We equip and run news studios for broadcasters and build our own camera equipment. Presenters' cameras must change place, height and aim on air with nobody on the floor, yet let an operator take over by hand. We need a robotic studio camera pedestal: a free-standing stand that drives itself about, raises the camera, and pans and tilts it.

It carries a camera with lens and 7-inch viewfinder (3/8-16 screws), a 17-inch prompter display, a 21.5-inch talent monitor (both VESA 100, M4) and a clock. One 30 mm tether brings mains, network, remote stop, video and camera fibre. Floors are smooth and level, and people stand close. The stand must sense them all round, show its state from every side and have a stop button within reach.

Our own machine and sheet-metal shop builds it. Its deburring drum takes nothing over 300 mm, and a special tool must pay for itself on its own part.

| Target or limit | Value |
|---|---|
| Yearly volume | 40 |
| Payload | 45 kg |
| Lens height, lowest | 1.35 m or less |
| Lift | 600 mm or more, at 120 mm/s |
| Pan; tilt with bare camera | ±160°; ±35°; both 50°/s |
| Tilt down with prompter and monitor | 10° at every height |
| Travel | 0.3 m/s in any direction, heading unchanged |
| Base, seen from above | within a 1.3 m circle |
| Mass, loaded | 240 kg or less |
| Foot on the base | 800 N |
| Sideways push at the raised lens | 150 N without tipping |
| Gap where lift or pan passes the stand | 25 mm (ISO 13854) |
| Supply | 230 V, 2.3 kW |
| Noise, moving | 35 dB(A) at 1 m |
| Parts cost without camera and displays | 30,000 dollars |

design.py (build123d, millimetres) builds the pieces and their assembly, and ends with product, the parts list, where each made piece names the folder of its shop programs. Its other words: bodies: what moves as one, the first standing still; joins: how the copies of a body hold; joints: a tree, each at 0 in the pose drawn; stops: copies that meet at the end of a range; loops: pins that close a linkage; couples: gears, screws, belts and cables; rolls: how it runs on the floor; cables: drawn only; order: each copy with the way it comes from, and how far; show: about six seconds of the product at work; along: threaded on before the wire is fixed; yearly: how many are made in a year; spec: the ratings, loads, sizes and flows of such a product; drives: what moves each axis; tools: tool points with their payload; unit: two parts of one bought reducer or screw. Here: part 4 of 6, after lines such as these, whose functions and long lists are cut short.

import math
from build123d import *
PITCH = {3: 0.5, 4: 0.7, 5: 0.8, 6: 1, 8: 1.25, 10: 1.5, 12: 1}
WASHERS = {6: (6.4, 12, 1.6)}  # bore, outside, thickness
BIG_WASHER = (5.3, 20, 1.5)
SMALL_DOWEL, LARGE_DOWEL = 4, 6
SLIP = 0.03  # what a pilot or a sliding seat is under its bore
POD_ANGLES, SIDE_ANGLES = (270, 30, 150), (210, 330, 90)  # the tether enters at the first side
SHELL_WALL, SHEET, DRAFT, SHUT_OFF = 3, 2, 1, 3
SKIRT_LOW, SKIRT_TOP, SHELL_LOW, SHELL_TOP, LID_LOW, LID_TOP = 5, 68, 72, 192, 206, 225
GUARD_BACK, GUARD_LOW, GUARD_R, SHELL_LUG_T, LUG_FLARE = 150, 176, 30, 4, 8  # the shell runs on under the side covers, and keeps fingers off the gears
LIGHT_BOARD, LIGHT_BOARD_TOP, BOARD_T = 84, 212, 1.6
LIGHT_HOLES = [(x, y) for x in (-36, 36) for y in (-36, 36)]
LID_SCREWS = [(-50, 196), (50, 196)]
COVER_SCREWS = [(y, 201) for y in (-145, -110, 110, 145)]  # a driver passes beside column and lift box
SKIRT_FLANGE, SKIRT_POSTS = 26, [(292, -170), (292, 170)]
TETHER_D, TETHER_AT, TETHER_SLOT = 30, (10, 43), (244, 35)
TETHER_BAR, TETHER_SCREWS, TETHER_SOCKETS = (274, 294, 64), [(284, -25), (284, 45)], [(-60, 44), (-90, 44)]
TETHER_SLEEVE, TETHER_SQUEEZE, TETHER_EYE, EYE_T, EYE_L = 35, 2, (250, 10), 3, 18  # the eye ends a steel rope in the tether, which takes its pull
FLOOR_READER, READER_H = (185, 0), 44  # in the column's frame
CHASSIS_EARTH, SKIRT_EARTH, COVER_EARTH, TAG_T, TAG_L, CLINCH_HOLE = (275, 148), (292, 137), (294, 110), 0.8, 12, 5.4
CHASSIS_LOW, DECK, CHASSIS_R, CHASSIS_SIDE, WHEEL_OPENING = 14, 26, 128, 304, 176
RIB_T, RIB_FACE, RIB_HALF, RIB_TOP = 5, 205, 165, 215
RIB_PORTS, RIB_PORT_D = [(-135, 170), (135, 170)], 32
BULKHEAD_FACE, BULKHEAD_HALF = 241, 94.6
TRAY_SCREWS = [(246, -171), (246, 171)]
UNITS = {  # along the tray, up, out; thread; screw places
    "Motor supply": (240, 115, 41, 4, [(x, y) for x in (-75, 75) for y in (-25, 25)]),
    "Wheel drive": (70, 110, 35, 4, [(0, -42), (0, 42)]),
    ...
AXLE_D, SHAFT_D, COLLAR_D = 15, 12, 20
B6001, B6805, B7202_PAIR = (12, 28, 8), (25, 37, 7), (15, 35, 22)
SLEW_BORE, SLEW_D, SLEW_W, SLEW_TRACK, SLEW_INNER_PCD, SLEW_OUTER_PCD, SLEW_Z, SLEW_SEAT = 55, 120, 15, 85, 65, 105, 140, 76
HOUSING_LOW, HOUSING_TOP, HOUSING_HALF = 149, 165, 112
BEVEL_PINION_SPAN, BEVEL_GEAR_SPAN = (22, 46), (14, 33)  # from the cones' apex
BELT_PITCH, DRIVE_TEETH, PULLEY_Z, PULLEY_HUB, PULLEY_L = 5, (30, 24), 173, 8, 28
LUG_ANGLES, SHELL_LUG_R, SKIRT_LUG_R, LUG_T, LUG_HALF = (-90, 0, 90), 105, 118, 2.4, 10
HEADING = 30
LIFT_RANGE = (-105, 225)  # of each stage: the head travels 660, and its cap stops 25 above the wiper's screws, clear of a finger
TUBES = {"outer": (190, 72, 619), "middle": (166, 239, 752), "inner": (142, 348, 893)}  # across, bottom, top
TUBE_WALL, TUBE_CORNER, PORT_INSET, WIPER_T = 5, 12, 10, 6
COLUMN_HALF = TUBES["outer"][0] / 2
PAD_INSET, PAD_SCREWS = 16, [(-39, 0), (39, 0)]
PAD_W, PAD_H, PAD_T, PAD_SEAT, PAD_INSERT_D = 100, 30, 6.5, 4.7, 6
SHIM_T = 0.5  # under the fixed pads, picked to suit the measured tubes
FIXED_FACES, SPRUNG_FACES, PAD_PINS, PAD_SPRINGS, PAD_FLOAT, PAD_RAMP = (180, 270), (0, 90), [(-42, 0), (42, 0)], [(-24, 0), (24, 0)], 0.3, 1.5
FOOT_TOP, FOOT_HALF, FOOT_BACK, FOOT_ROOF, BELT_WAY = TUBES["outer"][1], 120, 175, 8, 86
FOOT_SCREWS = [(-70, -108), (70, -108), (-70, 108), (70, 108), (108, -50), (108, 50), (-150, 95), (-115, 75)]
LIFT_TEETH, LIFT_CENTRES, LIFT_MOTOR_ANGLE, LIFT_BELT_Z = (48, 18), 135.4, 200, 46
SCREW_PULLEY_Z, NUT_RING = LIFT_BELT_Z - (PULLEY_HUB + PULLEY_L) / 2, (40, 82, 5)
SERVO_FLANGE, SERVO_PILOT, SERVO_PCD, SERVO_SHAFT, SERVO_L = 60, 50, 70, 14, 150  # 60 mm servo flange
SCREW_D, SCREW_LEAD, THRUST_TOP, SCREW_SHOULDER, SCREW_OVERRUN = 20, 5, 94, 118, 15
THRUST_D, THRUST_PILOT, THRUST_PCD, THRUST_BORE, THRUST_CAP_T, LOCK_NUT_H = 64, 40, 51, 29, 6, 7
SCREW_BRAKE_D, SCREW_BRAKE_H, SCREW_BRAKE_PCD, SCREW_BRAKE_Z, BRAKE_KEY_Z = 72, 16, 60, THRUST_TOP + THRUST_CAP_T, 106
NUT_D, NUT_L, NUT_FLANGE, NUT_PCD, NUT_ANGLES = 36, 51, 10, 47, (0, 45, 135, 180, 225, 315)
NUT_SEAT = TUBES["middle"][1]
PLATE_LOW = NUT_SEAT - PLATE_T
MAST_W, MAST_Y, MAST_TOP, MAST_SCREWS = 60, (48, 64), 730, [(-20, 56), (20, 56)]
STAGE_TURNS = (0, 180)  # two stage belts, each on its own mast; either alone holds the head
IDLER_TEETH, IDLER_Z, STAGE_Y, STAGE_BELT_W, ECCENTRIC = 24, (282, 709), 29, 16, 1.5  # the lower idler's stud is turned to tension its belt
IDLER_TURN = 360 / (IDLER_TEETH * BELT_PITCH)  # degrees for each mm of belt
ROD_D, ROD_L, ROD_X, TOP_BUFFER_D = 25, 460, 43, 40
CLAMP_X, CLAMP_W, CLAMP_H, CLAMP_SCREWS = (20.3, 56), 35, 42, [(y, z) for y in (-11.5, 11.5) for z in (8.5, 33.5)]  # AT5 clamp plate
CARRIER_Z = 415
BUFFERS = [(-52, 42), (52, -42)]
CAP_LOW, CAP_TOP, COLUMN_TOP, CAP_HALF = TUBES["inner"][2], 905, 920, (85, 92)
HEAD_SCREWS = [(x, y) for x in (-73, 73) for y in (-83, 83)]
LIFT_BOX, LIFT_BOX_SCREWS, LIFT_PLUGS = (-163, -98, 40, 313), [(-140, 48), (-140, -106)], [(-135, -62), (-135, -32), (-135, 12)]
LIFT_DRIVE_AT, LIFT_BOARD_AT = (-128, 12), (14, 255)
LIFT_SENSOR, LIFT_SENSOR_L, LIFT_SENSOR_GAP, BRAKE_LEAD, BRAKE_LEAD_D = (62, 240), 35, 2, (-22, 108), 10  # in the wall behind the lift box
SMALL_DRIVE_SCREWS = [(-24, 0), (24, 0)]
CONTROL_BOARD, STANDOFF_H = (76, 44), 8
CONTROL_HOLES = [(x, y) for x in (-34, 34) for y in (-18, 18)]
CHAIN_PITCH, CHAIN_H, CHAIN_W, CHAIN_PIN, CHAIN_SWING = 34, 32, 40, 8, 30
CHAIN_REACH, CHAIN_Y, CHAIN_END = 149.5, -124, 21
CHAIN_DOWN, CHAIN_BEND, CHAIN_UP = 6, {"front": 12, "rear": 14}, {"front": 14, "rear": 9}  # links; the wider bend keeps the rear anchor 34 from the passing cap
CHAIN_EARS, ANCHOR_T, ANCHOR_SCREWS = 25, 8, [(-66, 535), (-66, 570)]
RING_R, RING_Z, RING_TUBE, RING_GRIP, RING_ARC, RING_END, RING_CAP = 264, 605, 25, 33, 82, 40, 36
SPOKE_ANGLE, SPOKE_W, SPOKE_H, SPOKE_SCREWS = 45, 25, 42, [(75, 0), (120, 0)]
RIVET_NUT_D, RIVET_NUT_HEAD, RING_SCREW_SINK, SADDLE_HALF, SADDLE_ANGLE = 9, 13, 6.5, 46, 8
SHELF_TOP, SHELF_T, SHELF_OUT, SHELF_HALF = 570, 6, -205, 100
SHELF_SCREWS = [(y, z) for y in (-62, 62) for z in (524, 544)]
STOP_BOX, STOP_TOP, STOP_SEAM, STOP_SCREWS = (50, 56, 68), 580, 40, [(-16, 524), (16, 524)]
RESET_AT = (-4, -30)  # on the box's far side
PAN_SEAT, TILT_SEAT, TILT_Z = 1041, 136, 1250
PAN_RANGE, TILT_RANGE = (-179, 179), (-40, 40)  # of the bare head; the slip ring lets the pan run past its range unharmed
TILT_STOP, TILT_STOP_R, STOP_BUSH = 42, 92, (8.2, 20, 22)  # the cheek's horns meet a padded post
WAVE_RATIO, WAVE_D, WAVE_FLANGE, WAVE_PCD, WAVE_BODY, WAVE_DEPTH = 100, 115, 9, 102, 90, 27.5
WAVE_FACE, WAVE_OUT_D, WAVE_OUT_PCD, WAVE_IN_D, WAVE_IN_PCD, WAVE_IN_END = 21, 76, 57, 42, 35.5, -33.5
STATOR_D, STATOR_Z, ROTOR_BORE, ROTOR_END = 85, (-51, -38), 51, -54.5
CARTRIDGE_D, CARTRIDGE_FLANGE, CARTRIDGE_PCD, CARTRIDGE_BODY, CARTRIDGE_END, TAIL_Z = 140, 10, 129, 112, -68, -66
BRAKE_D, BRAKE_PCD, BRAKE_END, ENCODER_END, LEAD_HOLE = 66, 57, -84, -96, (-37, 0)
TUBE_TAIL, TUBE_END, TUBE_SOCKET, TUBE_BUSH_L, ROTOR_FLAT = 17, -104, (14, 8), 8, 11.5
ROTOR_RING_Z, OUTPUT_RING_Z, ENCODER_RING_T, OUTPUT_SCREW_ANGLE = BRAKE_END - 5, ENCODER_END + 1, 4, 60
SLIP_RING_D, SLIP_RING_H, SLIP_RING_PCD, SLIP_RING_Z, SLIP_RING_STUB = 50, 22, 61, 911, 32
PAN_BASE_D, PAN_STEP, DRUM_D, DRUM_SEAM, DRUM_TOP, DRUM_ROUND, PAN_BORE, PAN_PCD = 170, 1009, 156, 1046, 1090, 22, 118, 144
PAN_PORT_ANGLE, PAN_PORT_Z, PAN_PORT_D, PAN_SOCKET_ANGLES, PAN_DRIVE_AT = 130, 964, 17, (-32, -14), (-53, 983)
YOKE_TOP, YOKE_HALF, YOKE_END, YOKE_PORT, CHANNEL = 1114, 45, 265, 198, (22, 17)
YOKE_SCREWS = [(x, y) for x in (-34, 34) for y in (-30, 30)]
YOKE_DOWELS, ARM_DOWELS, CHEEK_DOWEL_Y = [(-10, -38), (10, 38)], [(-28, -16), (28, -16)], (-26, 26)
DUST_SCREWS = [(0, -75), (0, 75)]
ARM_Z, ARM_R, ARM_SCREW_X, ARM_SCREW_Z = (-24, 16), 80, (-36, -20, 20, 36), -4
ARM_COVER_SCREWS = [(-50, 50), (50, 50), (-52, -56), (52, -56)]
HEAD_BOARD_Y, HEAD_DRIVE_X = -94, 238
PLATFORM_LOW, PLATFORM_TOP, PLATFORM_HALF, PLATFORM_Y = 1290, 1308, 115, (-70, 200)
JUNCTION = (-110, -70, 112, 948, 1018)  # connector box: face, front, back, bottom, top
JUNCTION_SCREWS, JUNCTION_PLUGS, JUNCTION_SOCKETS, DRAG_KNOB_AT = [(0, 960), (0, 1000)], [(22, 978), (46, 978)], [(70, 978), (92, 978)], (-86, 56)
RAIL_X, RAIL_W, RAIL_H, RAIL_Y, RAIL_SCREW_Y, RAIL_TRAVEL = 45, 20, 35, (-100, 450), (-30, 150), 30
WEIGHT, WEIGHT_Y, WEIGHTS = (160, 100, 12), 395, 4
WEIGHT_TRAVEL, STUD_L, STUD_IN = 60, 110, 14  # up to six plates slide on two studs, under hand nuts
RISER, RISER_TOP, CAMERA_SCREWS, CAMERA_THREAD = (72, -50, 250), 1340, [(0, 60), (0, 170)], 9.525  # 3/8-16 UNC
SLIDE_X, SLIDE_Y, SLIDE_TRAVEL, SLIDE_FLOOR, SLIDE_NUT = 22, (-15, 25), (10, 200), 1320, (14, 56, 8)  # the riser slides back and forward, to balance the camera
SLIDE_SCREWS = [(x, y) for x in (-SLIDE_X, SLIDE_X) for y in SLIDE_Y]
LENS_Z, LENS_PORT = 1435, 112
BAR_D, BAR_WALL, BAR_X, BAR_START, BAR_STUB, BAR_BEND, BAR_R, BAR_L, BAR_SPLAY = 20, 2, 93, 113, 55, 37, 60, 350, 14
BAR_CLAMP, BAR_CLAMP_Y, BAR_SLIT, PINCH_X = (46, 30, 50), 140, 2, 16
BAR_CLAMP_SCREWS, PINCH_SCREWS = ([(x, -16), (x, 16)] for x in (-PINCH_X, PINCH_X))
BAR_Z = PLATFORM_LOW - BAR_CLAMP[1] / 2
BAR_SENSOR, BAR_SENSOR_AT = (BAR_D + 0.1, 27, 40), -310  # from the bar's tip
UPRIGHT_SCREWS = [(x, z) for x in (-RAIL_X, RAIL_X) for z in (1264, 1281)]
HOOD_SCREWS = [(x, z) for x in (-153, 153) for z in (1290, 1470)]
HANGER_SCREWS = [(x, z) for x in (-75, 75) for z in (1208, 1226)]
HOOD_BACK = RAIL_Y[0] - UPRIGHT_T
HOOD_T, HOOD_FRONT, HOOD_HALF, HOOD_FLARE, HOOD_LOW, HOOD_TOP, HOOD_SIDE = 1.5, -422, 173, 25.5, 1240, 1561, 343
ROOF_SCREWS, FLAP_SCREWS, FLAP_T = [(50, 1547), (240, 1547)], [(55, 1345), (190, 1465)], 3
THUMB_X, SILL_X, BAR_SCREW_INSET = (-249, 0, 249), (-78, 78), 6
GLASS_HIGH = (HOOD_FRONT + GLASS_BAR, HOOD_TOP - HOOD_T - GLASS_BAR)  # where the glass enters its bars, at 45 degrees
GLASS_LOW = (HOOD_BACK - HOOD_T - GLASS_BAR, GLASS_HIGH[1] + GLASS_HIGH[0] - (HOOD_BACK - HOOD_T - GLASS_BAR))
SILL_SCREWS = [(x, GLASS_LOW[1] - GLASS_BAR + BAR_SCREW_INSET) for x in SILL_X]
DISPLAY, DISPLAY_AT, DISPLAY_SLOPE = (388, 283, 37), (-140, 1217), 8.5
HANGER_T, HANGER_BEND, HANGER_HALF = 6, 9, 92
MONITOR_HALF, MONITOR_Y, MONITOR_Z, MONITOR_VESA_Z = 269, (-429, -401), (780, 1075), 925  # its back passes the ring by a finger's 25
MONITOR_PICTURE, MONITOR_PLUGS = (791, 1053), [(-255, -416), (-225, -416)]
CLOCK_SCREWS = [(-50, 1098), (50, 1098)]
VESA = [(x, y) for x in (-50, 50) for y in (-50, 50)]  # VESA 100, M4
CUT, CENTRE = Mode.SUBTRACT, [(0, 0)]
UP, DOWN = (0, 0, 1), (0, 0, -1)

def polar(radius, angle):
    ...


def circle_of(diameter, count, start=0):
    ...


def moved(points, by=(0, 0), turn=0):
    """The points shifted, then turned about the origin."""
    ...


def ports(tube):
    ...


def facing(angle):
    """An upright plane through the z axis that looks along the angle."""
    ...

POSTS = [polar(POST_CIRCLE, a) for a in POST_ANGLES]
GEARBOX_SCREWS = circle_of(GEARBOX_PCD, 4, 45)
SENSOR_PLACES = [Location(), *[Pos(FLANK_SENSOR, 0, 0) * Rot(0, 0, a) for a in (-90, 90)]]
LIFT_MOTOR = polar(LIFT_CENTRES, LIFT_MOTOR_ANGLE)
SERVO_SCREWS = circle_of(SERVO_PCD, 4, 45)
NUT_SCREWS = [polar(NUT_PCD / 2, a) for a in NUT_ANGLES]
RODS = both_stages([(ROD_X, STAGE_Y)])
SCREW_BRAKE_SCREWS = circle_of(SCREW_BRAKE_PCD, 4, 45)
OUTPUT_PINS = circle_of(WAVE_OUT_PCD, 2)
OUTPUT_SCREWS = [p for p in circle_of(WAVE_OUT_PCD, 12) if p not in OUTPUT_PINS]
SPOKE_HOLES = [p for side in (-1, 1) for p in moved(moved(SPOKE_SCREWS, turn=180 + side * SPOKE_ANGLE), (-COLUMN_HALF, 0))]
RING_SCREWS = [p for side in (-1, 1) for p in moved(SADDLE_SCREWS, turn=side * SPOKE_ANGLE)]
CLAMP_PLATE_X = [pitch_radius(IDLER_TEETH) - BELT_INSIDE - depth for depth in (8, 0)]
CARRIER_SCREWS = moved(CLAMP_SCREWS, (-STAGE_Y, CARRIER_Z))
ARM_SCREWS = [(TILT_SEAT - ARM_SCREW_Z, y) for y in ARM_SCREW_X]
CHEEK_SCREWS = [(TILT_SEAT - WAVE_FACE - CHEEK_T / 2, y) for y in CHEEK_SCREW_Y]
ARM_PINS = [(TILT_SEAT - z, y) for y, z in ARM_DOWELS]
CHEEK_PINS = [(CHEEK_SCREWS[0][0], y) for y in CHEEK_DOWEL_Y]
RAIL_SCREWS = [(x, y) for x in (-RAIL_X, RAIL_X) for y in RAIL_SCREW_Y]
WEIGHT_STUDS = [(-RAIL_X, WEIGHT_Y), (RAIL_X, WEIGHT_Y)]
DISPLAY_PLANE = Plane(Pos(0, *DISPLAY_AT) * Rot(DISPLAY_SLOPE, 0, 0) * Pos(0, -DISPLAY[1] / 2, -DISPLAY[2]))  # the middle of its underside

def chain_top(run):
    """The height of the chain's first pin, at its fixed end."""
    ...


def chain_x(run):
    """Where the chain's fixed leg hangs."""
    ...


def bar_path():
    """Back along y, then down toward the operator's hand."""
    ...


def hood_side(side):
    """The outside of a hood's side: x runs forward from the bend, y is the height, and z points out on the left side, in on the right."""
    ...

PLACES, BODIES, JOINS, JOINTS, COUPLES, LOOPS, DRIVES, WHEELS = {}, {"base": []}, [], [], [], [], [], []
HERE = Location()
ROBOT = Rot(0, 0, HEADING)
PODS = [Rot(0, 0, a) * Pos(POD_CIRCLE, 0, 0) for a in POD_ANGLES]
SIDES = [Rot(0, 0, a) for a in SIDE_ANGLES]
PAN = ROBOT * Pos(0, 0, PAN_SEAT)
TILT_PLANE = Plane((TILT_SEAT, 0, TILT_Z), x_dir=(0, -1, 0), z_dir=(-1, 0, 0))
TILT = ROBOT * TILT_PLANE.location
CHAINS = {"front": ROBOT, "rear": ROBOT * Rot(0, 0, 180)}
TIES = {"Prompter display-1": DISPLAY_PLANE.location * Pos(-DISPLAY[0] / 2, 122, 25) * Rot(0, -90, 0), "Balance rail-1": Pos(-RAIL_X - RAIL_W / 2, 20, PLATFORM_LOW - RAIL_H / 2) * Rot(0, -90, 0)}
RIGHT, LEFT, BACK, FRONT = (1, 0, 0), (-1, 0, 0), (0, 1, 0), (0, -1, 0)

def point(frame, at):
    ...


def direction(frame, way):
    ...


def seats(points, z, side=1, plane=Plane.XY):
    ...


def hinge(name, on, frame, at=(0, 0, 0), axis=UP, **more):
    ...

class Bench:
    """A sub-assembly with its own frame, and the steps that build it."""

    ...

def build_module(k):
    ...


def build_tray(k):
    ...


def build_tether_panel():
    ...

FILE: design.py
def build_lid(k):
    b = Bench(f"lid {k + 1}", PODS[k])
    lid = b.put("Pod lid")
    b.fix("Insert M3x6", LIGHT_HOLES, LIGHT_BOARD_TOP, -1, press=lid)
    b.put("Light ring", HERE, DOWN, glue=lid)
    b.put("Light board", Pos(0, 0, LIGHT_BOARD_TOP - BOARD_T), DOWN)
    b.fix("Cap screw M3x6", LIGHT_HOLES, LIGHT_BOARD_TOP - BOARD_T, -1)
    band = b.put("Light band", HERE, DOWN, glue=lid)
    b.put("Light strip", HERE, DOWN, glue=band)  # clear adhesive, with its lamps toward the band
    for place in SENSOR_PLACES:
        b.put("Range sensor", place, tuple(direction(place, RIGHT)), glue=band)
    return b


def build_base(b):
    plate = b.put("Chassis plate")
    for side, pod in zip(SIDE_ANGLES, POD_ANGLES):  # MIG fillet welds
        b.put("Side rib", facing(side).offset(RIB_FACE).location, travel=220, weld=plate)
        b.put("Bulkhead", facing(pod).offset(BULKHEAD_FACE).location, travel=220, weld=plate)
    for k, side in enumerate(SIDE_ANGLES, 1):
        b.fix("Grommet", RIB_PORTS, RIB_FACE, 1, facing(side), snap=f"Side rib-{k}")
    for k, pod in enumerate(PODS):
        skirt = b.put("Pod skirt", pod)
        b.fix("Button screw M4x12", [polar(SKIRT_LUG_R, a) for a in LUG_ANGLES], DECK + LUG_T, 1, Plane(pod))
        b.put("Pod gasket", pod, glue=skirt)
        b.fix("Module post", POSTS, 0, 1, Plane(pod))
        b.fix("Cap screw M8x30", POSTS, CHASSIS_LOW, -1, Plane(pod))
        b.take(build_module(k))
        b.fix("Cap screw M8x30", POSTS, HOUSING_TOP, 1, Plane(pod))
    for k, side in enumerate(SIDES):
        b.take(build_tray(k))
        b.fix("Button screw M4x8", TRAY_SCREWS, DECK + SHEET, 1, Plane(side))
        b.fix("Skirt standoff", SKIRT_POSTS, DECK, 1, Plane(side))
        bay = Bench("bay", side)
        bay.steps = b.steps
        bay.earth(CHASSIS_EARTH, DECK, screw="Button screw M4x8")
    b.fix("Tether eye", [TETHER_EYE], DECK + SHEET, 1, Plane(SIDES[0]), way=[direction(SIDES[0], (80, 0, 0))])
    b.fix("Button screw M6x16", [TETHER_EYE], DECK + SHEET + EYE_T, 1, Plane(SIDES[0]), way=[(0, 0, 20), direction(SIDES[0], (80, 0, 0))])
    b.put("Tether sleeve", *seats([TETHER_AT], 0, 1, facing(SIDE_ANGLES[0])), tuple(direction(SIDES[0], RIGHT)))
    b.take(build_tether_panel(), [(0, 0, 1), direction(SIDES[0], (100, 0, 0))])
    b.fix("Cap screw M6x40", TETHER_SCREWS, DECK + 30, 1, Plane(SIDES[0]))
    b.put("Floor reader", ROBOT * Pos(*FLOOR_READER, DECK))
    b.fix("Button screw M4x12", moved(SMALL_DRIVE_SCREWS, FLOOR_READER, HEADING), DECK + 4)
    for pod in PODS:
        b.put("Pod shell", pod, travel=200)
        b.fix("Button screw M4x12", [polar(SHELL_LUG_R, a) for a in LUG_ANGLES], HOUSING_TOP + SHELL_LUG_T, 1, Plane(pod))
    for k, (side, angle) in enumerate(zip(SIDES, SIDE_ANGLES)):
        low, high = Bench(f"skirt {k + 1}", side), Bench(f"cover {k + 1}", side)
        skirt, cover = low.put("Side skirt" if k else "Tether skirt"), high.put("Side cover")
        low.fix("Clinch nut M4", [SKIRT_EARTH], SKIRT_TOP, press=skirt)
        low.earth(SKIRT_EARTH, SKIRT_TOP - SHEET, -1)
        high.fix("Clinch nut M4", [COVER_EARTH], SHELL_LOW, -1, press=cover)
        high.earth(COVER_EARTH, SHELL_LOW + SHEET)
        b.take(low, tuple(direction(side, RIGHT)))
        b.fix("Button screw M4x8", SKIRT_POSTS, SKIRT_TOP, 1, Plane(side))
        b.put("Side gasket", side, glue=skirt)
        b.take(high)
        b.fix("Button screw M4x8", COVER_SCREWS, RIB_FACE - SHEET, -1, facing(angle))
    for k, angle in enumerate(POD_ANGLES):
        b.take(build_lid(k))
        b.fix("Button screw M4x8", LID_SCREWS, BULKHEAD_FACE - SHELL_WALL, -1, facing(angle))


def fit_sprung_pad(b, tube, wall):
    """On the plane of a tube's wall, which looks toward the tube that the pad runs on. Grease keeps it there until the tubes are nested."""
    out = tuple(wall.z_dir)
    b.fix("Dowel 4x10", PAD_PINS, -TUBE_WALL, 1, wall, press=tube)
    b.fix("Pad spring", PAD_SPRINGS, 0, 1, wall)
    b.put("Sprung guide pad", wall.offset(PAD_FLOAT).location, [tuple(15 * v for v in out), (0, 0, 60)])


def build_tube(name, body):
    across, low, high = TUBES[name]
    b, inside, outside = Bench(f"{name} member", ROBOT, body), across / 2 - TUBE_WALL - SHIM_T, across / 2 + SHIM_T
    upper, lower = (0, high - PAD_INSET), (0, low + PAD_INSET)
    tube = b.put(f"{name.title()} tube")
    for k, (face, sprung) in enumerate(zip(map(facing, FIXED_FACES), map(facing, SPRUNG_FACES)), 1):
        if name != "inner":
            pad = Bench(f"{name} pad {k}", ROBOT, body)
            slider = pad.put("Upper guide pad", *seats([upper], inside - PAD_T, 1, face))
            pad.fix("Insert M5x6", moved(PAD_SCREWS, upper), inside, 1, face, press=slider)
            b.put("Pad shim", *seats([upper], inside, 1, face))
            b.take(pad)
            b.fix("Countersunk screw M5x10", moved(PAD_SCREWS, upper), across / 2 - SHIM_T, 1, face)
            fit_sprung_pad(b, tube, Plane(*seats([upper], across / 2 - TUBE_WALL, -1, sprung)))
        if name != "outer":
            b.put("Pad shim", *seats([lower], across / 2, 1, face), tuple(face.z_dir))
            b.put("Lower guide pad", *seats([lower], outside, 1, face), tuple(face.z_dir))
            b.fix("Countersunk screw M5x10", moved(PAD_SCREWS, lower), outside + PAD_SEAT, 1, face)
            fit_sprung_pad(b, tube, Plane(*seats([lower], across / 2, 1, sprung)))
    return b


def clamp_belt(b, place, body):
    b.put("Clamp plate", place, FRONT, body=body)
    b.fix("Cap screw M5x20", CLAMP_SCREWS, CLAMP_PLATE_X[0], -1, Plane(place * Plane.YZ.location), body, [direction(place, (-21, 0, 0)), (0, -150, 0)])


def build_stage(k):
    """One run of the belt is tied to the foot, so the other lifts the inner tube by as much again."""
    b = Bench(f"mast {k}", ROBOT * Rot(0, 0, STAGE_TURNS[k - 1]), "lift")
    lower, upper = seats([(0, z) for z in IDLER_Z], -STAGE_Y, 1, Plane.XZ)
    b.put("Idler mast")
    b.put("Idler stud", upper, FRONT)
    idler = b.also("Idler pulley", upper, f"upper idler {k}")
    b.put("Tension stud", lower, FRONT)
    tensioner = b.also("Tension pulley", lower, f"lower idler {k}")
    belt = b.put("Stage belt", Pos(0, STAGE_Y, IDLER_Z[0]) * Plane.XZ.location * Rot(0, 0, 90), "wound")  # endless: it goes on together with the second idler
    b.fix("Countersunk screw M8x25", [(ECCENTRIC, IDLER_Z[0])], -MAST_Y[1], -1, Plane.XZ)
    fixed, moving = Pos(0, STAGE_Y, FOOT_TOP + ROD_L), Pos(0, STAGE_Y, CARRIER_Z) * Rot(0, 0, 180)
    b.put("Belt carrier", moving, LEFT, body="upper stage")
    clamp_belt(b, moving, "upper stage")
    tie = Bench(f"tie {k}", b.frame)
    rod = tie.put("Tie rod", Pos(ROD_X, STAGE_Y, FOOT_TOP))
    tie.put("Top buffer", Pos(ROD_X, STAGE_Y, FOOT_TOP), glue=rod)
    clamp = tie.put("Belt clamp", fixed)
    tie.fix("Cap screw M8x60", [(ROD_X, 0)], CLAMP_H, 1, Plane(fixed))
    b.take(tie, RIGHT)
    clamp_belt(b, fixed, "base")
    hinge(f"lower idler {k}", "lift", b.frame * lower)
    hinge(f"upper idler {k}", "lift", b.frame * upper)
    COUPLES.extend([{"follows": f"upper idler {k}", "drive": "lift", "ratio": -IDLER_TURN, "between": [idler, clamp], "belt": belt},
                    {"follows": f"lower idler {k}", "drive": f"upper idler {k}", "between": [tensioner, idler], "belt": belt}])
    return b


def build_lift_core():
    b = Bench("lift core", ROBOT, "lift")
    b.put("Ball screw", body="lift screw")
    b.also("Ball nut", Pos(0, 0, NUT_SEAT))
    b.put("Nut plate", Pos(0, 0, PLATE_LOW), DOWN, 300)
    b.fix("Cap screw M6x20", NUT_SCREWS, NUT_SEAT + NUT_FLANGE)
    for k, turn in enumerate(STAGE_TURNS, 1):
        b.take(build_stage(k), UP, 700)
        b.fix("Cap screw M8x30", moved(MAST_SCREWS, turn=turn), PLATE_LOW, -1)
    return b


def build_column():
    for name, on in (("lift", "base"), ("upper stage", "lift")):
        JOINTS.append({"name": name, "type": "slide", "on": on, "moves": name, "at": [0, 0, TUBES["outer"][2]], "axis": list(UP), "range": list(LIFT_RANGE)})
    hinge("lift screw", "base", ROBOT, (0, 0, THRUST_TOP))
    hinge("lift motor", "base", ROBOT, (*LIFT_MOTOR, FOOT_TOP))

    foot = Bench("foot", ROBOT)
    foot.put("Column foot")
    foot.fix("Lift buffer", BUFFERS, FOOT_TOP)
    motor, reach, bolts, roof = Bench("lift motor", ROBOT), (PULLEY_HUB + PULLEY_L) / 2, moved(SERVO_SCREWS, LIFT_MOTOR), FOOT_TOP - FOOT_ROOF
    hubs = (Pos(0, 0, SCREW_PULLEY_Z), Pos(*LIFT_MOTOR, LIFT_BELT_Z + reach) * Rot(180, 0, 0))
    motor.put("Lift motor", Pos(*LIFT_MOTOR, FOOT_TOP))
    motor.also("Lift motor shaft", Pos(*LIFT_MOTOR, FOOT_TOP), "lift motor")
    motor.put("Lift motor pulley", hubs[1], DOWN, body="lift motor")
    motor.set_screw(hubs[1], SERVO_SHAFT, PULLEY_HUB / 2, "lift motor")
    foot.take(motor)
    foot.put("Motor nut ring", Pos(*LIFT_MOTOR, roof - NUT_RING[2]), DOWN)
    foot.fix("Cap screw M5x25", bolts, FOOT_TOP + 8)
    foot.put("Lift drive", Pos(*LIFT_DRIVE_AT, FOOT_TOP))
    foot.fix("Button screw M4x12", moved(SMALL_DRIVE_SCREWS, LIFT_DRIVE_AT), FOOT_TOP + 4)

    box = Bench("lift box", ROBOT)
    box.put("Lift box")
    for socket, at in zip(("Plugged socket", "Data socket", "Signal socket"), LIFT_PLUGS):
        box.fix(socket, [at], LIFT_BOX[3])
    box.fix("Panel nut", LIFT_PLUGS, LIFT_BOX[3] - SHELL_WALL, -1)

    b, seat = Bench("column", ROBOT), THRUST_TOP - B7202_PAIR[2]
    b.take(build_tube("inner", "upper stage"))
    b.take(build_lift_core(), DOWN, 400)
    for turn in STAGE_TURNS:
        b.fix("Countersunk screw M5x16", CARRIER_SCREWS, TUBES["inner"][0] / 2, 1, facing(180 + turn), "upper stage")
    for name, body in (("middle", "lift"), ("outer", "base")):
        b.take(build_tube(name, body), UP, 850)
    for name, body in (("outer", "base"), ("middle", "lift")):
        b.put(f"{name.title()} wiper", Pos(0, 0, TUBES[name][2]), travel=300, body=body)
        b.fix("Washer M6", ports(name), TUBES[name][2] + WIPER_T, body=body)
        b.fix("Button screw M6x16", ports(name), TUBES[name][2] + WIPER_T + WASHERS[6][2], body=body)
    b.fix("Cap screw M6x25", ports("middle"), PLATE_LOW, -1, body="lift")
    b.fix("Lead grommet", [BRAKE_LEAD], COLUMN_HALF - TUBE_WALL, 1, facing(180), snap="Outer tube-1")
    b.put("Column cap", body="upper stage")
    b.fix("Countersunk screw M6x25", ports("inner"), CAP_TOP, body="upper stage")
    brake = Bench("screw brake", ROBOT)
    brake.put("Thrust cap", Pos(0, 0, THRUST_TOP))
    brake.put("Screw brake", Pos(0, 0, SCREW_BRAKE_Z))
    brake.also("Screw brake disc", Pos(0, 0, SCREW_BRAKE_Z), "lift screw")
    brake.fix("Cap screw M4x16", SCREW_BRAKE_SCREWS, SCREW_BRAKE_Z + SCREW_BRAKE_H - 5.5)
    b.put("Axle key", Pos(0, 0, BRAKE_KEY_Z), [(12, 0, 0), (0, 0, -100)], body="lift screw", press="Ball screw-1")
    b.take(brake, DOWN)
    b.bearing("7202", Pos(0, 0, seat), DOWN, ("base", "lift screw"))  # a push fit: the lock nut clamps the inner rings, the cap the outer ones
    b.put("Lock nut", Pos(0, 0, seat - LOCK_NUT_H), DOWN, body="lift screw")
    b.put("Thrust housing", HERE, DOWN)
    b.put("Shaft key", Pos(0, 0, LIFT_BELT_Z), RIGHT, body="lift screw", press="Ball screw-1")
    b.take(foot, DOWN)
    b.fix("Cap screw M6x40", ports("outer"), FOOT_TOP - 26, -1)
    b.fix("Cap screw M8x30", RODS[:1], FOOT_TOP - 16, -1)
    b.fix("Cap screw M8x25", RODS[1:], roof, -1)  # this rod stands over the belt's way
    b.fix("Cap screw M5x35", circle_of(THRUST_PCD, 4), roof, -1)
    b.put("Screw pulley", hubs[0], DOWN, body="lift screw")
    b.fix("Big washer", CENTRE, SCREW_PULLEY_Z, -1, body="lift screw")
    b.fix("Button screw M5x12", CENTRE, SCREW_PULLEY_Z - BIG_WASHER[2], -1, body="lift screw")
    b.put("Lift belt", Pos(0, 0, LIFT_BELT_Z) * Rot(0, 0, LIFT_MOTOR_ANGLE), "wound")  # endless: it slides on together with the screw's pulley
    b.put("Lift sensor", *seats([LIFT_SENSOR], TUBES["middle"][0] / 2 + LIFT_SENSOR_GAP, 1, facing(180)), LEFT)
    b.fix("Panel nut", [LIFT_SENSOR], COLUMN_HALF, 1, facing(180), way=[(-60, 0, 0)])
    fit_control_board(b, Plane(facing(180).location * Pos(*LIFT_BOARD_AT, COLUMN_HALF)))
    b.take(box, LEFT)
    b.fix("Button screw M4x12", LIFT_BOX_SCREWS, FOOT_TOP + 4)
    return b


def fit_control_board(b, plane, body=None):
    b.fix("Board standoff", CONTROL_HOLES, 0, 1, plane, body)
    b.put("Control board", plane.offset(STANDOFF_H).location, tuple(plane.z_dir), body=body)
    b.fix("Cap screw M3x6", CONTROL_HOLES, STANDOFF_H + BOARD_T, 1, plane, body)


def build_ring():
    box = Bench("stop button", ROBOT * Pos(SHELF_OUT - STOP_BOX[0] / 2, 0, STOP_TOP))
    case = box.put("Stop box")
    box.fix("Insert M4x8", moved(STOP_SCREWS, (0, -STOP_TOP)), STOP_BOX[0] / 2, 1, Plane.YZ, press=case)
    box.put("Emergency stop button")
    box.also("Emergency stop head")
    box.put("Emergency stop nut", Pos(0, 0, -SHELL_WALL - 6), DOWN)
    box.fix("Reset button", [RESET_AT], -STOP_BOX[1] / 2, -1, Plane.XZ, way=[(0, 30, 0)])
    box.fix("Panel nut", [RESET_AT], SHELL_WALL - STOP_BOX[1] / 2, 1, Plane.XZ, way=[(0, -13, 0), (0, 0, -80)])

    b, centre = Bench("ring", ROBOT), Pos(-COLUMN_HALF, 0, 0) * Rot(0, 0, 180)
    b.put("Ring shelf")
    b.take(box, LEFT)
    b.fix("Button screw M4x12", STOP_SCREWS, SHELF_OUT + SHELF_T, 1, Plane.YZ)
    for side in (-1, 1):
        b.put("Ring spoke", centre * Rot(0, 0, side * SPOKE_ANGLE))
    b.fix("Button screw M6x16", SPOKE_HOLES, SHELF_TOP - SHELF_T, -1)
    hoop = Bench("hoop", ROBOT * centre * Pos(0, 0, RING_Z))
    ring = hoop.put("Steering ring")
    hoop.steps.append({"put": [], "along": ring})
    hoop.also("Ring grip", glue=ring)
    hoop.fix("Rivet nut", RING_SCREWS, -RING_GRIP / 2, -1, crimp=ring)  # each is upset behind the tube's wall; the bulge is left off
    for side in (-1, 1):
        end = Rot(0, 0, side * RING_ARC) * Pos(RING_R, side * RING_END, 0) * Rot(-side * 90, 0, 0)
        hoop.put("Ring plug", end, tuple(direction(end, UP)), glue=ring)
    b.take(hoop)
    b.fix("Cap screw M6x25", RING_SCREWS, SHELF_TOP + RING_SCREW_SINK, -1, Plane(centre))
    return b


def chain_bends(run, risen=0):
    """The angle at each pin, from the fixed end, once the lift has risen by so many pitches."""
    angle = 180 / CHAIN_BEND[run]
    return [0] * (CHAIN_DOWN - risen) + [angle / 2] + [angle] * (CHAIN_BEND[run] - 1) + [angle / 2] + [0] * (CHAIN_UP[run] - 1 + risen)


def chain_links(run):
    """Each link's place in the product and its body; the last is the moving end."""
    place, links = CHAINS[run] * Plane.XZ.location * Pos(chain_x(run), chain_top(run), -CHAIN_Y) * Rot(0, 0, -90), []
    for k, bend in enumerate(chain_bends(run), 1):
        links.append((place * Rot(0, 0, bend), f"{run} chain {k}"))
        place = links[-1][0] * Pos(CHAIN_PITCH, 0, 0)
    return links + [(place, "upper stage")]


def fit_chain(b, run):
    wall, (*links, (end, stage)), chain, on = Plane(CHAINS[run] * Plane.XZ.location), chain_links(run), Bench(f"{run} chain"), "base"
    chain.put("Chain fixed end", links[0][0])
    for (place, body), bend in zip(links, chain_bends(run)):
        chain.put("Chain link", place, "opened", body=body)  # the chain is bought with its links snapped together
        hinge(body, on, place, limp=True, range=[-CHAIN_SWING - bend, CHAIN_SWING - bend])  # the stops inside the links are left off
        on = body
    chain.put("Chain moving end", end, "opened", body=stage)
    LOOPS.append({"between": [on, stage], "at": point(end, (0, 0, 0)), "axis": direction(end, UP)})
    b.put(f"{run.title()} chain anchor", wall.offset(COLUMN_HALF).location, tuple(wall.z_dir))
    b.fix("Countersunk screw M5x16", ANCHOR_SCREWS, COLUMN_HALF + ANCHOR_T, 1, wall)
    b.take(chain, tuple(wall.z_dir))
    b.fix("Cap screw M5x12", moved([(-CHAIN_EARS, 0), (CHAIN_EARS, 0)], (chain_x(run), chain_top(run) + CHAIN_END + 9)), COLUMN_HALF + ANCHOR_T + 4, 1, wall)
    b.fix("Cap screw M5x12", [(-CHAIN_EARS, 0), (CHAIN_EARS, 0)], CHAIN_END - 4, -1, Plane(end * Plane.YZ.location), stage, [(0, 0, -16), tuple(wall.z_dir * 150)])


def build_cartridge(name, frame, fixed):
    rotor = f"{name} rotor"
    gear = Bench(f"{name} reducer", frame, rotor)
    gear.put("Reducer housing", body=fixed)
    output, wave = gear.also("Reducer output", body=name), gear.also("Reducer input")
    shaft = gear.put("Rotor shaft", HERE, DOWN)
    gear.put("Tube bush", Pos(0, 0, ENCODER_END + 6), DOWN, press=shaft)  # steadies the cable tube beside its encoder ring
    gear.fix("Cap screw M3x25", circle_of(WAVE_IN_PCD, 6), ROTOR_END, -1)
    magnets = gear.put("Motor rotor", HERE, DOWN, glue=shaft)
    gear.bearing("6805", Pos(0, 0, TAIL_Z), DOWN, (fixed, rotor), shaft=shaft)  # the far end of the reducer's input stands on the press's anvil

    b = Bench(f"{name} cartridge", frame, fixed)
    housing = b.put("Drive housing")
    stator = b.put("Motor stator", glue=housing)
    b.take(gear)
    b.fix("Cap screw M4x20", circle_of(WAVE_PCD, 12), WAVE_FLANGE)
    b.put("Brake", HERE, DOWN)
    b.also("Brake disc", HERE, rotor)  # its hub floats on the shaft's flat
    b.put("Encoder rotor ring", HERE, DOWN, body=rotor)
    b.fix("Set screw M3x8", [(0, ROTOR_RING_Z + ENCODER_RING_T / 2)], ROTOR_FLAT + 8, 1, Plane.XZ, rotor)
    b.put("Encoder", HERE, DOWN)
    b.fix("Cap screw M4x35", circle_of(BRAKE_PCD, 3), ENCODER_END, -1)

    out = Bench(f"{name} output", frame, name)
    carrier = out.put("Turntable" if name == "pan" else "Cradle cheek")
    out.put("Cable tube", HERE, DOWN, press=carrier)

    hinge(name, fixed, frame, (0, 0, WAVE_FACE), range=list(PAN_RANGE if name == "pan" else TILT_RANGE))
    hinge(rotor, fixed, frame)
    COUPLES.append({"follows": rotor, "drive": name, "ratio": -WAVE_RATIO, "between": [wave, output], "unit": True})
    DRIVES.append({"joint": name, "by": [stator, magnets], "rated": 60, "peak": 150, "speed": 60, "brake": True})
    return b, out


def fit_output_ring(b, frame, body):
    """Against the cable tube's shoulder. With its set screw undone, the output and its tube draw out."""
    place = frame * Rot(0, 0, OUTPUT_SCREW_ANGLE + 90)
    b.put("Encoder output ring", place, tuple(direction(frame, DOWN)), body=body)
    b.set_screw(place, TUBE_TAIL - SLIP, TUBE_END + 4, body)

def build_head():
    b = Bench("head", ROBOT, "upper stage")
    b.put("Pan base")
    for socket, angle in zip(("Plugged socket", "Data socket"), PAN_SOCKET_ANGLES):
        b.fix(socket, [(0, PAN_PORT_Z)], PAN_BASE_D / 2, 1, facing(angle))
    cartridge, turntable = build_cartridge("pan", PAN, "upper stage")
    b.take(cartridge)
    b.fix("Cap screw M5x20", circle_of(CARTRIDGE_PCD, 6), PAN_SEAT)
    b.fix("Output pin", OUTPUT_PINS, PAN_SEAT + WAVE_FACE, body="pan")
    b.take(turntable)
    b.fix("Cap screw M4x25", OUTPUT_SCREWS, PAN_SEAT + WAVE_FACE + 20, body="pan")
    b.dowel_pair(LARGE_DOWEL, YOKE_DOWELS, DRUM_TOP, "Turntable-1", "pan")
    fit_output_ring(b, Pos(0, 0, PAN_SEAT), "pan")
    floor = Bench("head floor", ROBOT, "upper stage")
    floor.put("Head plate")
    floor.put("Slip ring", Pos(0, 0, SLIP_RING_Z))
    floor.also("Slip ring rotor", Pos(0, 0, SLIP_RING_Z), "pan", press="Cable tube-1")
    floor.fix("Button screw M4x8", circle_of(SLIP_RING_PCD, 3), SLIP_RING_Z + 3)
    b.take(floor, DOWN)
    b.fix("Cap screw M8x20", circle_of(PAN_PCD, 4), CAP_TOP + 9, -1)

    yoke = Bench("yoke", ROBOT, "pan")
    foot = yoke.put("Yoke foot")
    yoke.dowel_pair(LARGE_DOWEL, ARM_PINS, YOKE_TOP, foot)
    yoke.put("Yoke arm", TILT_PLANE.location)
    yoke.fix("Cap screw M8x30", ARM_SCREWS, DRUM_TOP + 9, -1)
    cartridge, cheek = build_cartridge("tilt", TILT, "pan")
    fit_control_board(yoke, Plane(TILT_PLANE.location * Pos(0, HEAD_BOARD_Y, ARM_Z[0]) * Rot(0, 180, 0)))
    yoke.put("Head drive", Pos(HEAD_DRIVE_X, 0, YOKE_TOP) * Rot(0, 0, 90))
    yoke.fix("Button screw M4x12", moved(moved(SMALL_DRIVE_SCREWS, turn=90), (HEAD_DRIVE_X, 0)), YOKE_TOP + 4)
    yoke.take(cartridge, LEFT)
    yoke.fix("Cap screw M5x20", circle_of(CARTRIDGE_PCD, 6), 0, 1, TILT_PLANE)
    yoke.put("Dust ring", TILT_PLANE.offset(ARM_Z[1]).location, LEFT)
    yoke.fix("Button screw M3x8", DUST_SCREWS, ARM_Z[1] + SHEET, 1, TILT_PLANE)
    yoke.fix("Tilt stop", [(0, -TILT_STOP_R)], ARM_Z[1], 1, TILT_PLANE)
    yoke.fix("Cap screw M8x40", [(0, -TILT_STOP_R)], ARM_Z[1] + STOP_BUSH[2], 1, TILT_PLANE)
    yoke.fix("Output pin", OUTPUT_PINS, WAVE_FACE, 1, TILT_PLANE, "tilt")
    yoke.take(cheek, LEFT)
    yoke.fix("Cap screw M4x16", OUTPUT_SCREWS, WAVE_FACE + 11, 1, TILT_PLANE, "tilt")
    fit_output_ring(yoke, TILT_PLANE.location, "tilt")
    yoke.dowel_pair(SMALL_DOWEL, CHEEK_PINS, PLATFORM_LOW, "Cradle cheek-1", "tilt")
    yoke.put("Arm cover", TILT_PLANE.location, RIGHT)
    yoke.fix("Button screw M4x12", ARM_COVER_SCREWS, ARM_Z[0] - 4, -1, TILT_PLANE)
    b.take(yoke)
    b.fix("Cap screw M8x30", YOKE_SCREWS, YOKE_TOP - 9, body="pan")
    return b


def build_connector_box():
    face, top = JUNCTION[0], JUNCTION[4]
    b = Bench("connector box", ROBOT, "upper stage")
    b.put("Connector box")
    b.fix("Signal socket", JUNCTION_PLUGS, face, -1, Plane.YZ)
    b.fix("Panel socket", JUNCTION_SOCKETS, face, -1, Plane.YZ)
    b.fix("Panel nut", JUNCTION_PLUGS + JUNCTION_SOCKETS, face + SHELL_WALL, 1, Plane.YZ)
    b.put("Drag control", Pos(*DRAG_KNOB_AT, top))
    b.fix("Panel nut", [DRAG_KNOB_AT], top - SHELL_WALL, -1)
    b.put("Pan drive", *seats([PAN_DRIVE_AT], SHELL_WALL - JUNCTION[2], 1, Plane.XZ), [(0, -50, 0), (100, 0, 0)])
    b.fix("Button screw M4x8", moved(UNITS["Pan drive"][4], PAN_DRIVE_AT), -JUNCTION[2], -1, Plane.XZ)
    return b


def pan_bar_ends(side):
    start = Pos(side * BAR_X, BAR_START, BAR_Z) * Rot(0, -side * BAR_SPLAY, 0)
    return start, start * Pos(bar_path() @ 1) * Rot(-90 - BAR_BEND, 0, 180)


def build_cradle():
    b = Bench("cradle", ROBOT, "tilt")
    b.put("Cradle platform")
    for x in (-RAIL_X, RAIL_X):
        b.put("Balance rail", Pos(x, 0, 0), DOWN)
    b.fix("Cap screw M8x30", RAIL_SCREWS, PLATFORM_TOP)
    b.fix("Stud M8x110", WEIGHT_STUDS, PLATFORM_LOW - STUD_IN + STUD_L)
    sled = Bench("camera", ROBOT, "tilt")
    sled.put("Camera riser")
    sled.fix("Slide nut", [(-SLIDE_X, 0), (SLIDE_X, 0)], SLIDE_FLOOR, way=[(0, 0, 40)])
    sled.put("Tripod adapter")
    sled.also("Camera")
    sled.also("Lens", *seats([(0, LENS_Z)], 42, 1, Plane.XZ))
    sled.also("Tally lamp", Pos(0, -12, 1604))
    sled.also("Viewfinder arm")
    sled.also("Viewfinder")
    sled.also("Viewfinder tally", Pos(0, 520, 1742) * Rot(math.degrees(math.atan2(146, 68)), 0, 0) * Pos(0, -26, 0))
    sled.fix("Camera screw 3/8x32", CAMERA_SCREWS, SLIDE_FLOOR, -1)
    b.take(sled)
    b.fix("Cap screw M6x40", SLIDE_SCREWS, PLATFORM_LOW, -1)
    for side, grip in ((-1, "Zoom grip"), (1, "Focus grip")):
        seat, (place, end) = Pos(side * BAR_X, BAR_CLAMP_Y, BAR_Z) * Rot(0, 0, 90 - side * 90), pan_bar_ends(side)
        clamp = b.put("Bar clamp", seat, DOWN)
        b.fix("Cap screw M6x40", BAR_CLAMP_SCREWS, BAR_Z - PLATFORM_LOW, -1, Plane(seat))
        bar = b.put("Pan bar", place, BACK, 400, clamp=clamp)
        b.fix("Cap screw M6x25", PINCH_SCREWS, BAR_Z - PLATFORM_LOW, -1, Plane(seat))
        b.put("Bar sensor", end * Pos(0, 0, BAR_SENSOR_AT), tuple(direction(end, UP)), 350, glue=bar)
        b.put(grip, end, tuple(direction(end, UP)), 200, clamp=bar)
    return b


def fit_prompter(b):
    b.put("Prompter upright", Plane.XZ.offset(-RAIL_Y[0]).location, FRONT)
    b.fix("Countersunk screw M6x25", UPRIGHT_SCREWS, -HOOD_BACK, 1, Plane.XZ)

    hung = Bench("monitors", ROBOT, "tilt")
    hung.put("Display hanger")
    hung.put("Talent monitor", HERE, FRONT)
    hung.also("Talent screen", *seats([(0, sum(MONITOR_PICTURE) / 2)], -MONITOR_Y[0] - 2, 1, Plane.XZ))
    hung.put("Clock", HERE, FRONT)
    hung.also("Clock screen", *seats([(-31, 1101)], 458, 1, Plane.XZ))
    hung.fix("Button screw M4x12", moved(VESA, (0, MONITOR_VESA_Z)) + CLOCK_SCREWS, -MONITOR_Y[1] - HANGER_T, -1, Plane.XZ)
    b.take(hung, FRONT)
    b.fix("Button screw M6x16", HANGER_SCREWS, HANGER_T - HOOD_BACK, 1, Plane.XZ)
    width, length, height = DISPLAY
    b.put("Prompter display", DISPLAY_PLANE.location, [(0, 0, 10), (0, -400, 0)])
    b.also("Prompter screen", DISPLAY_PLANE.offset(height - 2).location)
    for side in (-1, 1):
        b.also("Cue lamp", DISPLAY_PLANE.location * Pos(side * (width / 2 - 26), 17 - length / 2, height - 19))
    b.fix("Button screw M4x12", VESA, -HANGER_T, -1, DISPLAY_PLANE, way=[tuple(DISPLAY_PLANE.z_dir * -52), (-400, 0, 0)])

    roof, hood = Bench("roof", ROBOT, "tilt"), Bench("hood", ROBOT, "tilt")
    lid, shell = roof.put("Hood roof"), hood.put("Hood")
    for side in (-1, 1):
        roof.fix("Clinch nut M4", ROOF_SCREWS, 2 * side * HOOD_T, side, hood_side(side), press=lid)
        hood.fix("Clinch nut M4", FLAP_SCREWS, side * HOOD_T, side, hood_side(side), press=shell)
    hood.take(roof)
    for side in (-1, 1):
        hood.fix("Button screw M4x6", ROOF_SCREWS, 0, -side, hood_side(side))
        hood.put("Hood flap", hood_side(side).offset(-FLAP_T * (side > 0)).location, (side, 0, 0))
        hood.fix("Button screw M4x8", FLAP_SCREWS, -side * FLAP_T, -side, hood_side(side))
    b.take(hood, FRONT, 400)
    b.fix("Button screw M5x10", HOOD_SCREWS, HOOD_T - HOOD_BACK, 1, Plane.XZ)

    pane = Bench("glass", ROBOT, "tilt")
    glass = pane.put("Beam splitter", Pos(0, *GLASS_LOW) * Rot(135, 0, 0))
    for name, place, way in (("Top", Pos(0, *GLASS_HIGH) * Rot(0, 0, 180), (0, -1, 1)), ("Bottom", Pos(0, *GLASS_LOW) * Rot(-90, 0, 0), (0, 1, -1))):
        channel = pane.put(f"{name} glass channel", place, way, 30, glue=glass)
        pane.put(f"{name} glass bar", place, way, 30, glue=channel)
    b.take(pane, FRONT, 400)
    for side, at in zip((-1, 1), SILL_SCREWS):
        b.fix("Button screw M4x8", [at], -HOOD_BACK, -1, Plane.XZ, way=[(0, 20, 0), (side * 300, 0, 0)])
    b.fix("Thumb screw M4x8", [(x, HOOD_FRONT + BAR_SCREW_INSET) for x in THUMB_X], HOOD_TOP)


def build_pedestal():
    floor, robot, payload = Bench("base"), Bench("robot", ROBOT), Bench("payload", ROBOT, "tilt")
    robot.steps = payload.steps = floor.steps
    build_base(floor)
    robot.take(build_column())
    for at in FOOT_SCREWS:
        robot.fix("Cap screw M8x30", [at], DECK + 19, way=[(0, 0, 320)])
    for run in CHAINS:
        fit_chain(floor, run)
    robot.take(build_ring(), LEFT)
    robot.fix("Button screw M5x12", SHELF_SCREWS, COLUMN_HALF + SHELF_T, 1, facing(180))
    robot.take(build_head())
    robot.fix("Cap screw M8x25", HEAD_SCREWS, COLUMN_TOP, body="upper stage")
    robot.take(build_connector_box(), LEFT)
    robot.fix("Cap screw M4x35", JUNCTION_SCREWS, JUNCTION[0], -1, Plane.YZ, "upper stage")
    payload.take(build_cradle(), UP, 400)
    payload.fix("Cap screw M8x30", CHEEK_SCREWS, PLATFORM_TOP)
    for k in range(WEIGHTS):
        payload.put("Counterweight", Pos(0, WEIGHT_Y, PLATFORM_LOW + k * WEIGHT[2]), [(0, 0, STUD_L - STUD_IN + 2 - k * WEIGHT[2]), (0, 200, 0)])
    payload.fix("Knurled nut M8", WEIGHT_STUDS, PLATFORM_LOW + WEIGHTS * WEIGHT[2], way=[(0, 0, 60)])
    fit_prompter(payload)
    for carrier, place in TIES.items():
        payload.put("Cable tie", place, LEFT, 20, glue=carrier)
    return floor.steps


ORDER = build_pedestal()


def copies(piece, shape):
    return [place * shape for place in PLACES[piece]]


# What each piece is

def thread(size, z0, z1, at=CENTRE, plane=Plane.XY, male=False, pitch=None):
    return [{"male": male, "d": size, "pitch": pitch or PITCH[size], "from": point(plane.location, (x, y, z0)), "to": point(plane.location, (x, y, z1))} for x, y in at]


def made(material, finish, *names):
    return {name: {"folder": name.lower().replace(" ", "_"), "material": material, "finish": finish} for name in names}


def bought(name, material, finish, grams, threads=None, **more):
    return {"bought": name, "material": material, "finish": finish, "grams": grams, **({"threads": threads} if threads else {}), **more}


def grub_thread(shaft, z, hub):
    return thread(5, hub / 2, shaft / 2, [(0, z)], Plane.XZ)


BLACK, SATIN, ANODISED, PLASTIC = "#1c1d21 paint", "#26282e paint", "#202126 anodised", "#1a1a1d plastic"
SLEWING = "bolted crossed roller bearing 55 x 120 x 15, static 29.5 kN"
GEARMOTOR = "brushless servo gear motor 48 V 150 W, planetary gearbox 15 to 1, 5.4 N m, 230 rpm, absolute encoder"
BRAKED_GEARMOTOR = GEARMOTOR + ", with 0.4 N m power-off brake 24 V 7 W"
LIFT_SERVO = "brushless servo motor 48 V 400 W, 1.27 N m, 3000 rpm, 60 mm flange, with 1.3 N m power-off brake and multi-turn absolute encoder"
BALL_SCREW = "ball screw and nut 20 x 5, thread 412 long, ends machined, 15.2 kN"
THRUST_PAIR = "angular contact ball bearings 7202, matched pair 15 x 35 x 22, 12.9 kN"
IDLER = "idler pulley AT5, 24 teeth, on ball bearings with an M10 stud"
TENSIONER = "tension pulley AT5, 24 teeth, on ball bearings with an eccentric stud, tapped M8"
SCREW_BRAKE = "spring-applied ring brake 2 N m, 24 V 8 W, bore 15 with keyway, 72 x 16"
CHAIN = "cable chain 32 x 40, pitch 34, with end brackets"
REDUCER = "strain wave reducer, hollow unit 25, 100 to 1, 67 N m, bore 29"
FRAMELESS = "frameless brushless servo motor kit 48 V, 85 across, stack 13, 1.4 N m, 11 A"
BRAKE = "spring-applied ring brake 1.2 N m, 24 V 8 W, bore 25, 66 x 16"
ENCODER = "double hollow-shaft absolute encoder, 19 bit, BiSS-C, 5 V, without its rings"
SLIP_RING = "flat slip ring 50 x 22 with flange, 60 V, 2 x 10 A and 10 x 2 A, rubber drive sleeve"
STOP = "emergency stop button 22 mm, 34 mm head, twist release, 2 NC"
CAMERA = "studio camera set with zoom lens, tripod adapter, tally and 7 inch viewfinder, fibre powered"
PROMPTER = "prompter display 17 inch, 24 V 40 W, with cue lamps"
MONITOR = "talent monitor 21.5 inch, 24 V 30 W"
CLOCK = "studio clock display, 24 V 6 W"
SCREW_STANDARDS = {"Cap screw": "ISO4762", "Button screw": "ISO7380", "Countersunk screw": "ISO10642", "Set screw": "ISO4026", "Insert": "INSERT", "Clinch nut": "CLINCH", "Washer": "ISO7089", "Dowel": "ISO2338", "Stud": "ROD", "Knurled nut": "DIN466"}
UNIT_NAMES = {
    "Motor supply": ("enclosed fanless power supply 48 V 1000 W, 21 A, 240 x 115 x 41", "aluminium", 1740),
    "Wheel drive": ("two-axis servo drive 48 V, 2 x 10 A, safe torque off, brake output, braking resistor", "#2b4f8e paint", 320),
    "Logic supply": ("enclosed fanless power supply 24 V 240 W, 10 A, 194 x 60 x 26", "aluminium", 510),
    "Motion computer": ("motion computer with network switch, 24 V 15 W", "#3a3d42 paint", 300),
    "Release pack": ("brake release pack 24 V 0.7 Ah, NiMH, with charger and fuse", "#3a3d42 paint", 270),
    "Pan drive": ("servo drive 48 V, 16 A peak, safe torque off, brake output", "#2b4f8e paint", 70),
    "Inlet filter": ("mains filter 230 V 16 A with covered plug-in terminals and earth stud", "zinc steel", 240),
}
PIECES = {
    **made("mild steel S235", BLACK, "Chassis plate", "Side rib", "Bulkhead", "Ring shelf", "Counterweight"),
    **made("mild steel S235", "zinc steel", "Module post", "Tie rod", "Idler mast", "Thrust cap", "Motor slider", "Motor nut ring", "Slide nut"),
    **made("steel C45", "blackened steel", "Axle", "Drive shaft", "Steering gear", "Steering pinion"),
    **made("stainless steel 304", "polished stainless steel", "Steering ring"),
    **made("stainless steel 304", "stainless steel", "Pad shim"),
    **made("stainless steel 303", "stainless steel", "Rotor shaft", "Cable tube", "Pinion spacer"),
    **made("aluminium 6061-T6", "anodised aluminium", "Module housing", "Fork crown", "Fork leg", "Wheel hub", "Thrust housing", "Nut plate", "Belt clamp", "Belt carrier", "Drive housing"),
    **made("aluminium 6061-T6", ANODISED, "Tether clamp", "Column foot", "Column cap", "Head plate", "Front chain anchor", "Rear chain anchor", "Ring spoke", "Pan base", "Turntable", "Yoke foot", "Yoke arm",
           "Cradle cheek", "Cradle platform", "Balance rail", "Camera riser", "Bar clamp", "Prompter upright"),
    **made("aluminium 6063-T6", ANODISED, "Outer tube", "Middle tube", "Inner tube", "Top glass bar", "Bottom glass bar"),
    **made("alloy steel 42CrMo4", "blackened steel", "Pan bar"),
    **made("aluminium 5052-H32", SATIN, "Side cover"),
    **made("aluminium 5052-H32", BLACK, "Side skirt", "Tether skirt", "Display hanger", "Hood", "Hood roof"),
    **made("aluminium 5052-H32", "aluminium", "Power tray", "Control tray"),
    **made("acetal (POM)", "white plastic", "Upper guide pad", "Lower guide pad", "Sprung guide pad"),
    **made("acetal (POM)", PLASTIC, "Outer wiper", "Middle wiper"),
    **made("ABS", "#232428 plastic", "Hood flap", "Dust ring"),
    **made("ABS V0", PLASTIC, "Pod skirt", "Pod shell", "Pod lid"),
    **made("PA12", "white plastic", "Bevel case"),
    **made("PA12", BLACK, "Lift box", "Arm cover", "Connector box"),
    **made("PA12", "#1f2cf0 plastic", "Light band"),  # band and ring are colourless, and blue when lit
    **made("PA12", "#7d1420 paint", "Stop box"),
    **made("resin", "#4a48ff plastic", "Light ring"),
    **made("FR4", "green", "Light board", "Control board"),
    **{piece: {"bought": f"{SCREW_STANDARDS[kind]} {size}"} for piece in PLACES for kind, _, size in [piece.rpartition(" ")] if kind in SCREW_STANDARDS},
    **{f"Bearing {size} {ring} ring": {"bought": f"BEARING {size}"} for size in ("6001", "6805") for ring in ("inner", "outer")},
    **{unit: bought(name, "aluminium", finish, grams, thread(UNITS[unit][3], 0, 7, UNITS[unit][4])) for unit, (name, finish, grams) in UNIT_NAMES.items()},
    "Pod gasket": bought("EPDM sponge strip 3 x 6, 552 long", "foam", "#1668c8 plastic", 2),  # both strips are drawn squeezed to 4
    "Side gasket": bought("EPDM sponge strip 10 x 6, 524 long", "foam", "#1668c8 plastic", 6),
    "Lead grommet": bought("rubber grommet for a 10 mm hole in a 5 mm wall, bore 4", "rubber EPDM", "black rubber", 1.1),
    "Tether sleeve": bought("rubber cable sleeve 30 x 35, 46 long", "rubber EPDM", "black rubber", 12),
    "Tether eye": bought("swaged eye M6 for 3 mm steel rope, 5 kN", "stainless steel 316", "stainless steel", 6),
    "Mains switch": bought("two-pole rocker switch and thermal circuit breaker 230 V 16 A, insulated terminals, for a 22 mm hole", "PA6 V0", PLASTIC, 22, thread(22, 0, -14, male=True, pitch=1.5)),
    "Switch nut": bought("fixing ring M22 x 1.5", "PA6", "grey plastic", 3, thread(22, 0, 6, pitch=1.5)),
    **{button: bought("momentary push button 12 mm, 24 V 2 A, 1 NO", "PA6", finish, 5, thread(12, 0, -14, male=True)) for button, finish in (("Release button", PLASTIC), ("Reset button", "#1668c8 plastic"))},
    "DIN rail": bought("top-hat rail EN 60715 35 x 7.5, 30 long, punched", "steel", "zinc steel", 11),
    "Safety relay": bought("safety relay 24 V, two channels, delayed contacts, manual reset, 22.5 x 100 x 115, with rail clip", "PA6 V0", "#d8b400 plastic", 230),
    "Floor reader": bought("floor mark camera with gyro, 24 V 3 W", "aluminium", "#3a3d42 paint", 110),
    "Earth tag": bought("bare crimp lug DIN 46234 4-2.5", "copper, tinned", "tin", 0.8),
    "Light strip": bought("LED strip 24 V 5 W, blue and amber, 8 wide", "PET", "white plastic", 11),
    "Range sensor": bought("multi-zone time-of-flight range sensor, 120 degrees wide, 24 V 1 W", "PC", PLASTIC, 8),
    "Home sensor": bought("inductive home sensor 24 V, on its foot", "PBT-GF30", "#d06a10 plastic", 12),
    "Skirt standoff": bought("hexagon standoff M4 x 40, male and female", "free-cutting steel 11SMnPb30", "zinc steel", 13, thread(4, 0, -8, male=True) + thread(4, 40, 32)),
    "Board standoff": bought("hexagon standoff M3 x 8, male and female", "brass C360", "nickel", 1.7, thread(3, 0, -4.5, male=True) + thread(3, STANDOFF_H, 2)),
    "Panel socket": bought("circular panel socket M12, keyed, 60 V 4 A", "brass C360", "nickel", 14, thread(12, 0, -10, male=True)),
    "Plugged socket": bought("circular panel socket M12 with its keyed plug, 63 V 16 A", "brass C360", "nickel", 40, thread(12, 0, -10, male=True)),  # L-coded, IEC 61076-2-111: for 48 V only
    **{socket: bought(f"circular panel socket M12 with its plug, A-coded, {contacts}", "brass C360", "nickel", 40, thread(12, 0, -10, male=True))  # IEC 61076-2-101
       for socket, contacts in (("Data socket", "17 pins, 30 V 1.5 A"), ("Signal socket", "8 pins, 30 V 2 A"))},
    "Panel nut": bought("lock nut M12 x 1, 15 across", "brass C360", "nickel", 2, thread(12, 0, 3)),
    "Drag control": bought("drag control potentiometer 10k in a case, with knob", "ABS", PLASTIC, 35, thread(12, 0, -10, male=True)),
    "Slewing bearing outer ring": bought(SLEWING, "bearing steel", "ground steel", 631),
    "Slewing bearing inner ring": bought(SLEWING, "bearing steel", "ground steel", 369, thread(5, 0, SLEW_W, circle_of(SLEW_INNER_PCD, 8))),
    "Gearmotor": bought(GEARMOTOR, "steel", "#303236 paint", 1150, thread(5, 0, -10, GEARBOX_SCREWS)),
    "Gearmotor shaft": bought(GEARMOTOR, "steel", "bright steel", 52),
    "Braked gearmotor": bought(BRAKED_GEARMOTOR, "steel", "#303236 paint", 1330, thread(5, 0, -10, GEARBOX_SCREWS)),
    "Braked gearmotor shaft": bought(BRAKED_GEARMOTOR, "steel", "bright steel", 52),
    "Gear shim": bought("shim ring DIN 988 12 x 18 x 1", "steel", "bright steel", 1.1),
    "Big washer": bought("mudguard washer 5.3 x 20 x 1.5", "steel", "zinc steel", 3.4),
    "Shaft key": bought("parallel key A 4 x 4 x 16", "steel C45", "bright steel", 1.9),
    "Axle key": bought("parallel key A 5 x 5 x 16", "steel C45", "bright steel", 2.9),
    "Bevel pinion": bought("bevel pinion, module 1.5, 20 teeth, case-hardened, bore 12, keyway", "case-hardening steel 16MnCr5", "blackened steel", 55, grub_thread(SHAFT_D, BEVEL_PINION_SPAN[1] - 5, 21)),
    "Bevel gear": bought("bevel gear, module 1.5, 40 teeth, case-hardened, bore 15, keyway", "case-hardening steel 16MnCr5", "blackened steel", 160, grub_thread(AXLE_D, BEVEL_GEAR_SPAN[1] - 5, 30)),
    "Tyre": bought("tyre 127 x 40, polyurethane 80A, bonded to its hub", "polyurethane", "#b5651d plastic", 240),
    "Shaft pulley": bought("timing pulley HTD 5M, 30 teeth, 15 mm belt, bore 12, keyway", "aluminium 6061", "aluminium", 92, grub_thread(SHAFT_D, PULLEY_HUB / 2, 26)),
    "Motor pulley": bought("timing pulley HTD 5M, 24 teeth, 15 mm belt, bore 12, keyway", "aluminium 6061", "aluminium", 59, grub_thread(SHAFT_D, PULLEY_HUB / 2, 26)),
    "Screw pulley": bought("timing pulley HTD 5M, 48 teeth, 15 mm belt, bore 12, keyway", "aluminium 6061", "aluminium", 235),
    "Lift motor pulley": bought("timing pulley HTD 5M, 18 teeth, 15 mm belt, bore 14, keyway", "steel C45", "blackened steel", 88, grub_thread(SERVO_SHAFT, PULLEY_HUB / 2, 26)),
    "Wheel belt": bought("timing belt HTD 5M, 15 wide, endless, 375 long, 75 teeth", "rubber", "black rubber", 19, flexible=True),
    "Lift belt": bought("timing belt HTD 5M, 15 wide, endless, 440 long, 88 teeth", "rubber", "black rubber", 22, flexible=True),
    "Stage belt": bought("timing belt AT5, 16 wide, steel cords, endless, 975 long, 195 teeth", "polyurethane", "black rubber", 52, flexible=True),
    "Clamp plate": bought("toothed clamp plate AT5, 16 wide belt, 42 x 35 x 8", "aluminium 6061", "aluminium", 29),
    "Idler stud": bought(IDLER, "steel", "bright steel", 45, thread(10, STAGE_Y - MAST_Y[0], STAGE_Y - MAST_Y[0] - 15, male=True)),
    "Idler pulley": bought(IDLER, "aluminium 6061", "aluminium", 55),
    "Tension stud": bought(TENSIONER, "steel", "bright steel", 35, thread(8, STAGE_Y - MAST_Y[0], STAGE_Y - MAST_Y[0] + 12, [(ECCENTRIC, 0)])),
    "Tension pulley": bought(TENSIONER, "aluminium 6061", "aluminium", 55),
    "Screw brake": bought(SCREW_BRAKE, "mild steel S235", "zinc steel", 360),
    "Screw brake disc": bought(SCREW_BRAKE, "steel", "blackened steel", 85),
    "Top buffer": bought("polyurethane buffer tube 25 x 40 x 68, 90 Shore A", "rubber", "#b5651d plastic", 62),
    "Pad spring": bought("stack of four disc springs DIN 2093 C, 20 x 10.2 x 0.5, 254 N, free length 4.6", "spring steel", "blackened steel", 3.6, flexible=True),
    "Lift sensor": bought("inductive sensor M12, 24 V, range 4 on aluminium", "brass C360", "nickel", 18, thread(12, 0, LIFT_SENSOR_L, male=True)),
    "Ball screw": bought(BALL_SCREW, "bearing steel", "bright steel", 1060, thread(15, SCREW_PULLEY_Z + PULLEY_L, FOOT_TOP + 2, male=True, pitch=1) + thread(5, SCREW_PULLEY_Z + 0.5, SCREW_PULLEY_Z + 12.5)),
    "Ball nut": bought(BALL_SCREW, "bearing steel", "grey steel", 338),
    "Bearing 7202 outer ring": bought(THRUST_PAIR, "bearing steel", "ground steel", 65),
    "Bearing 7202 inner ring": bought(THRUST_PAIR, "bearing steel", "ground steel", 30),
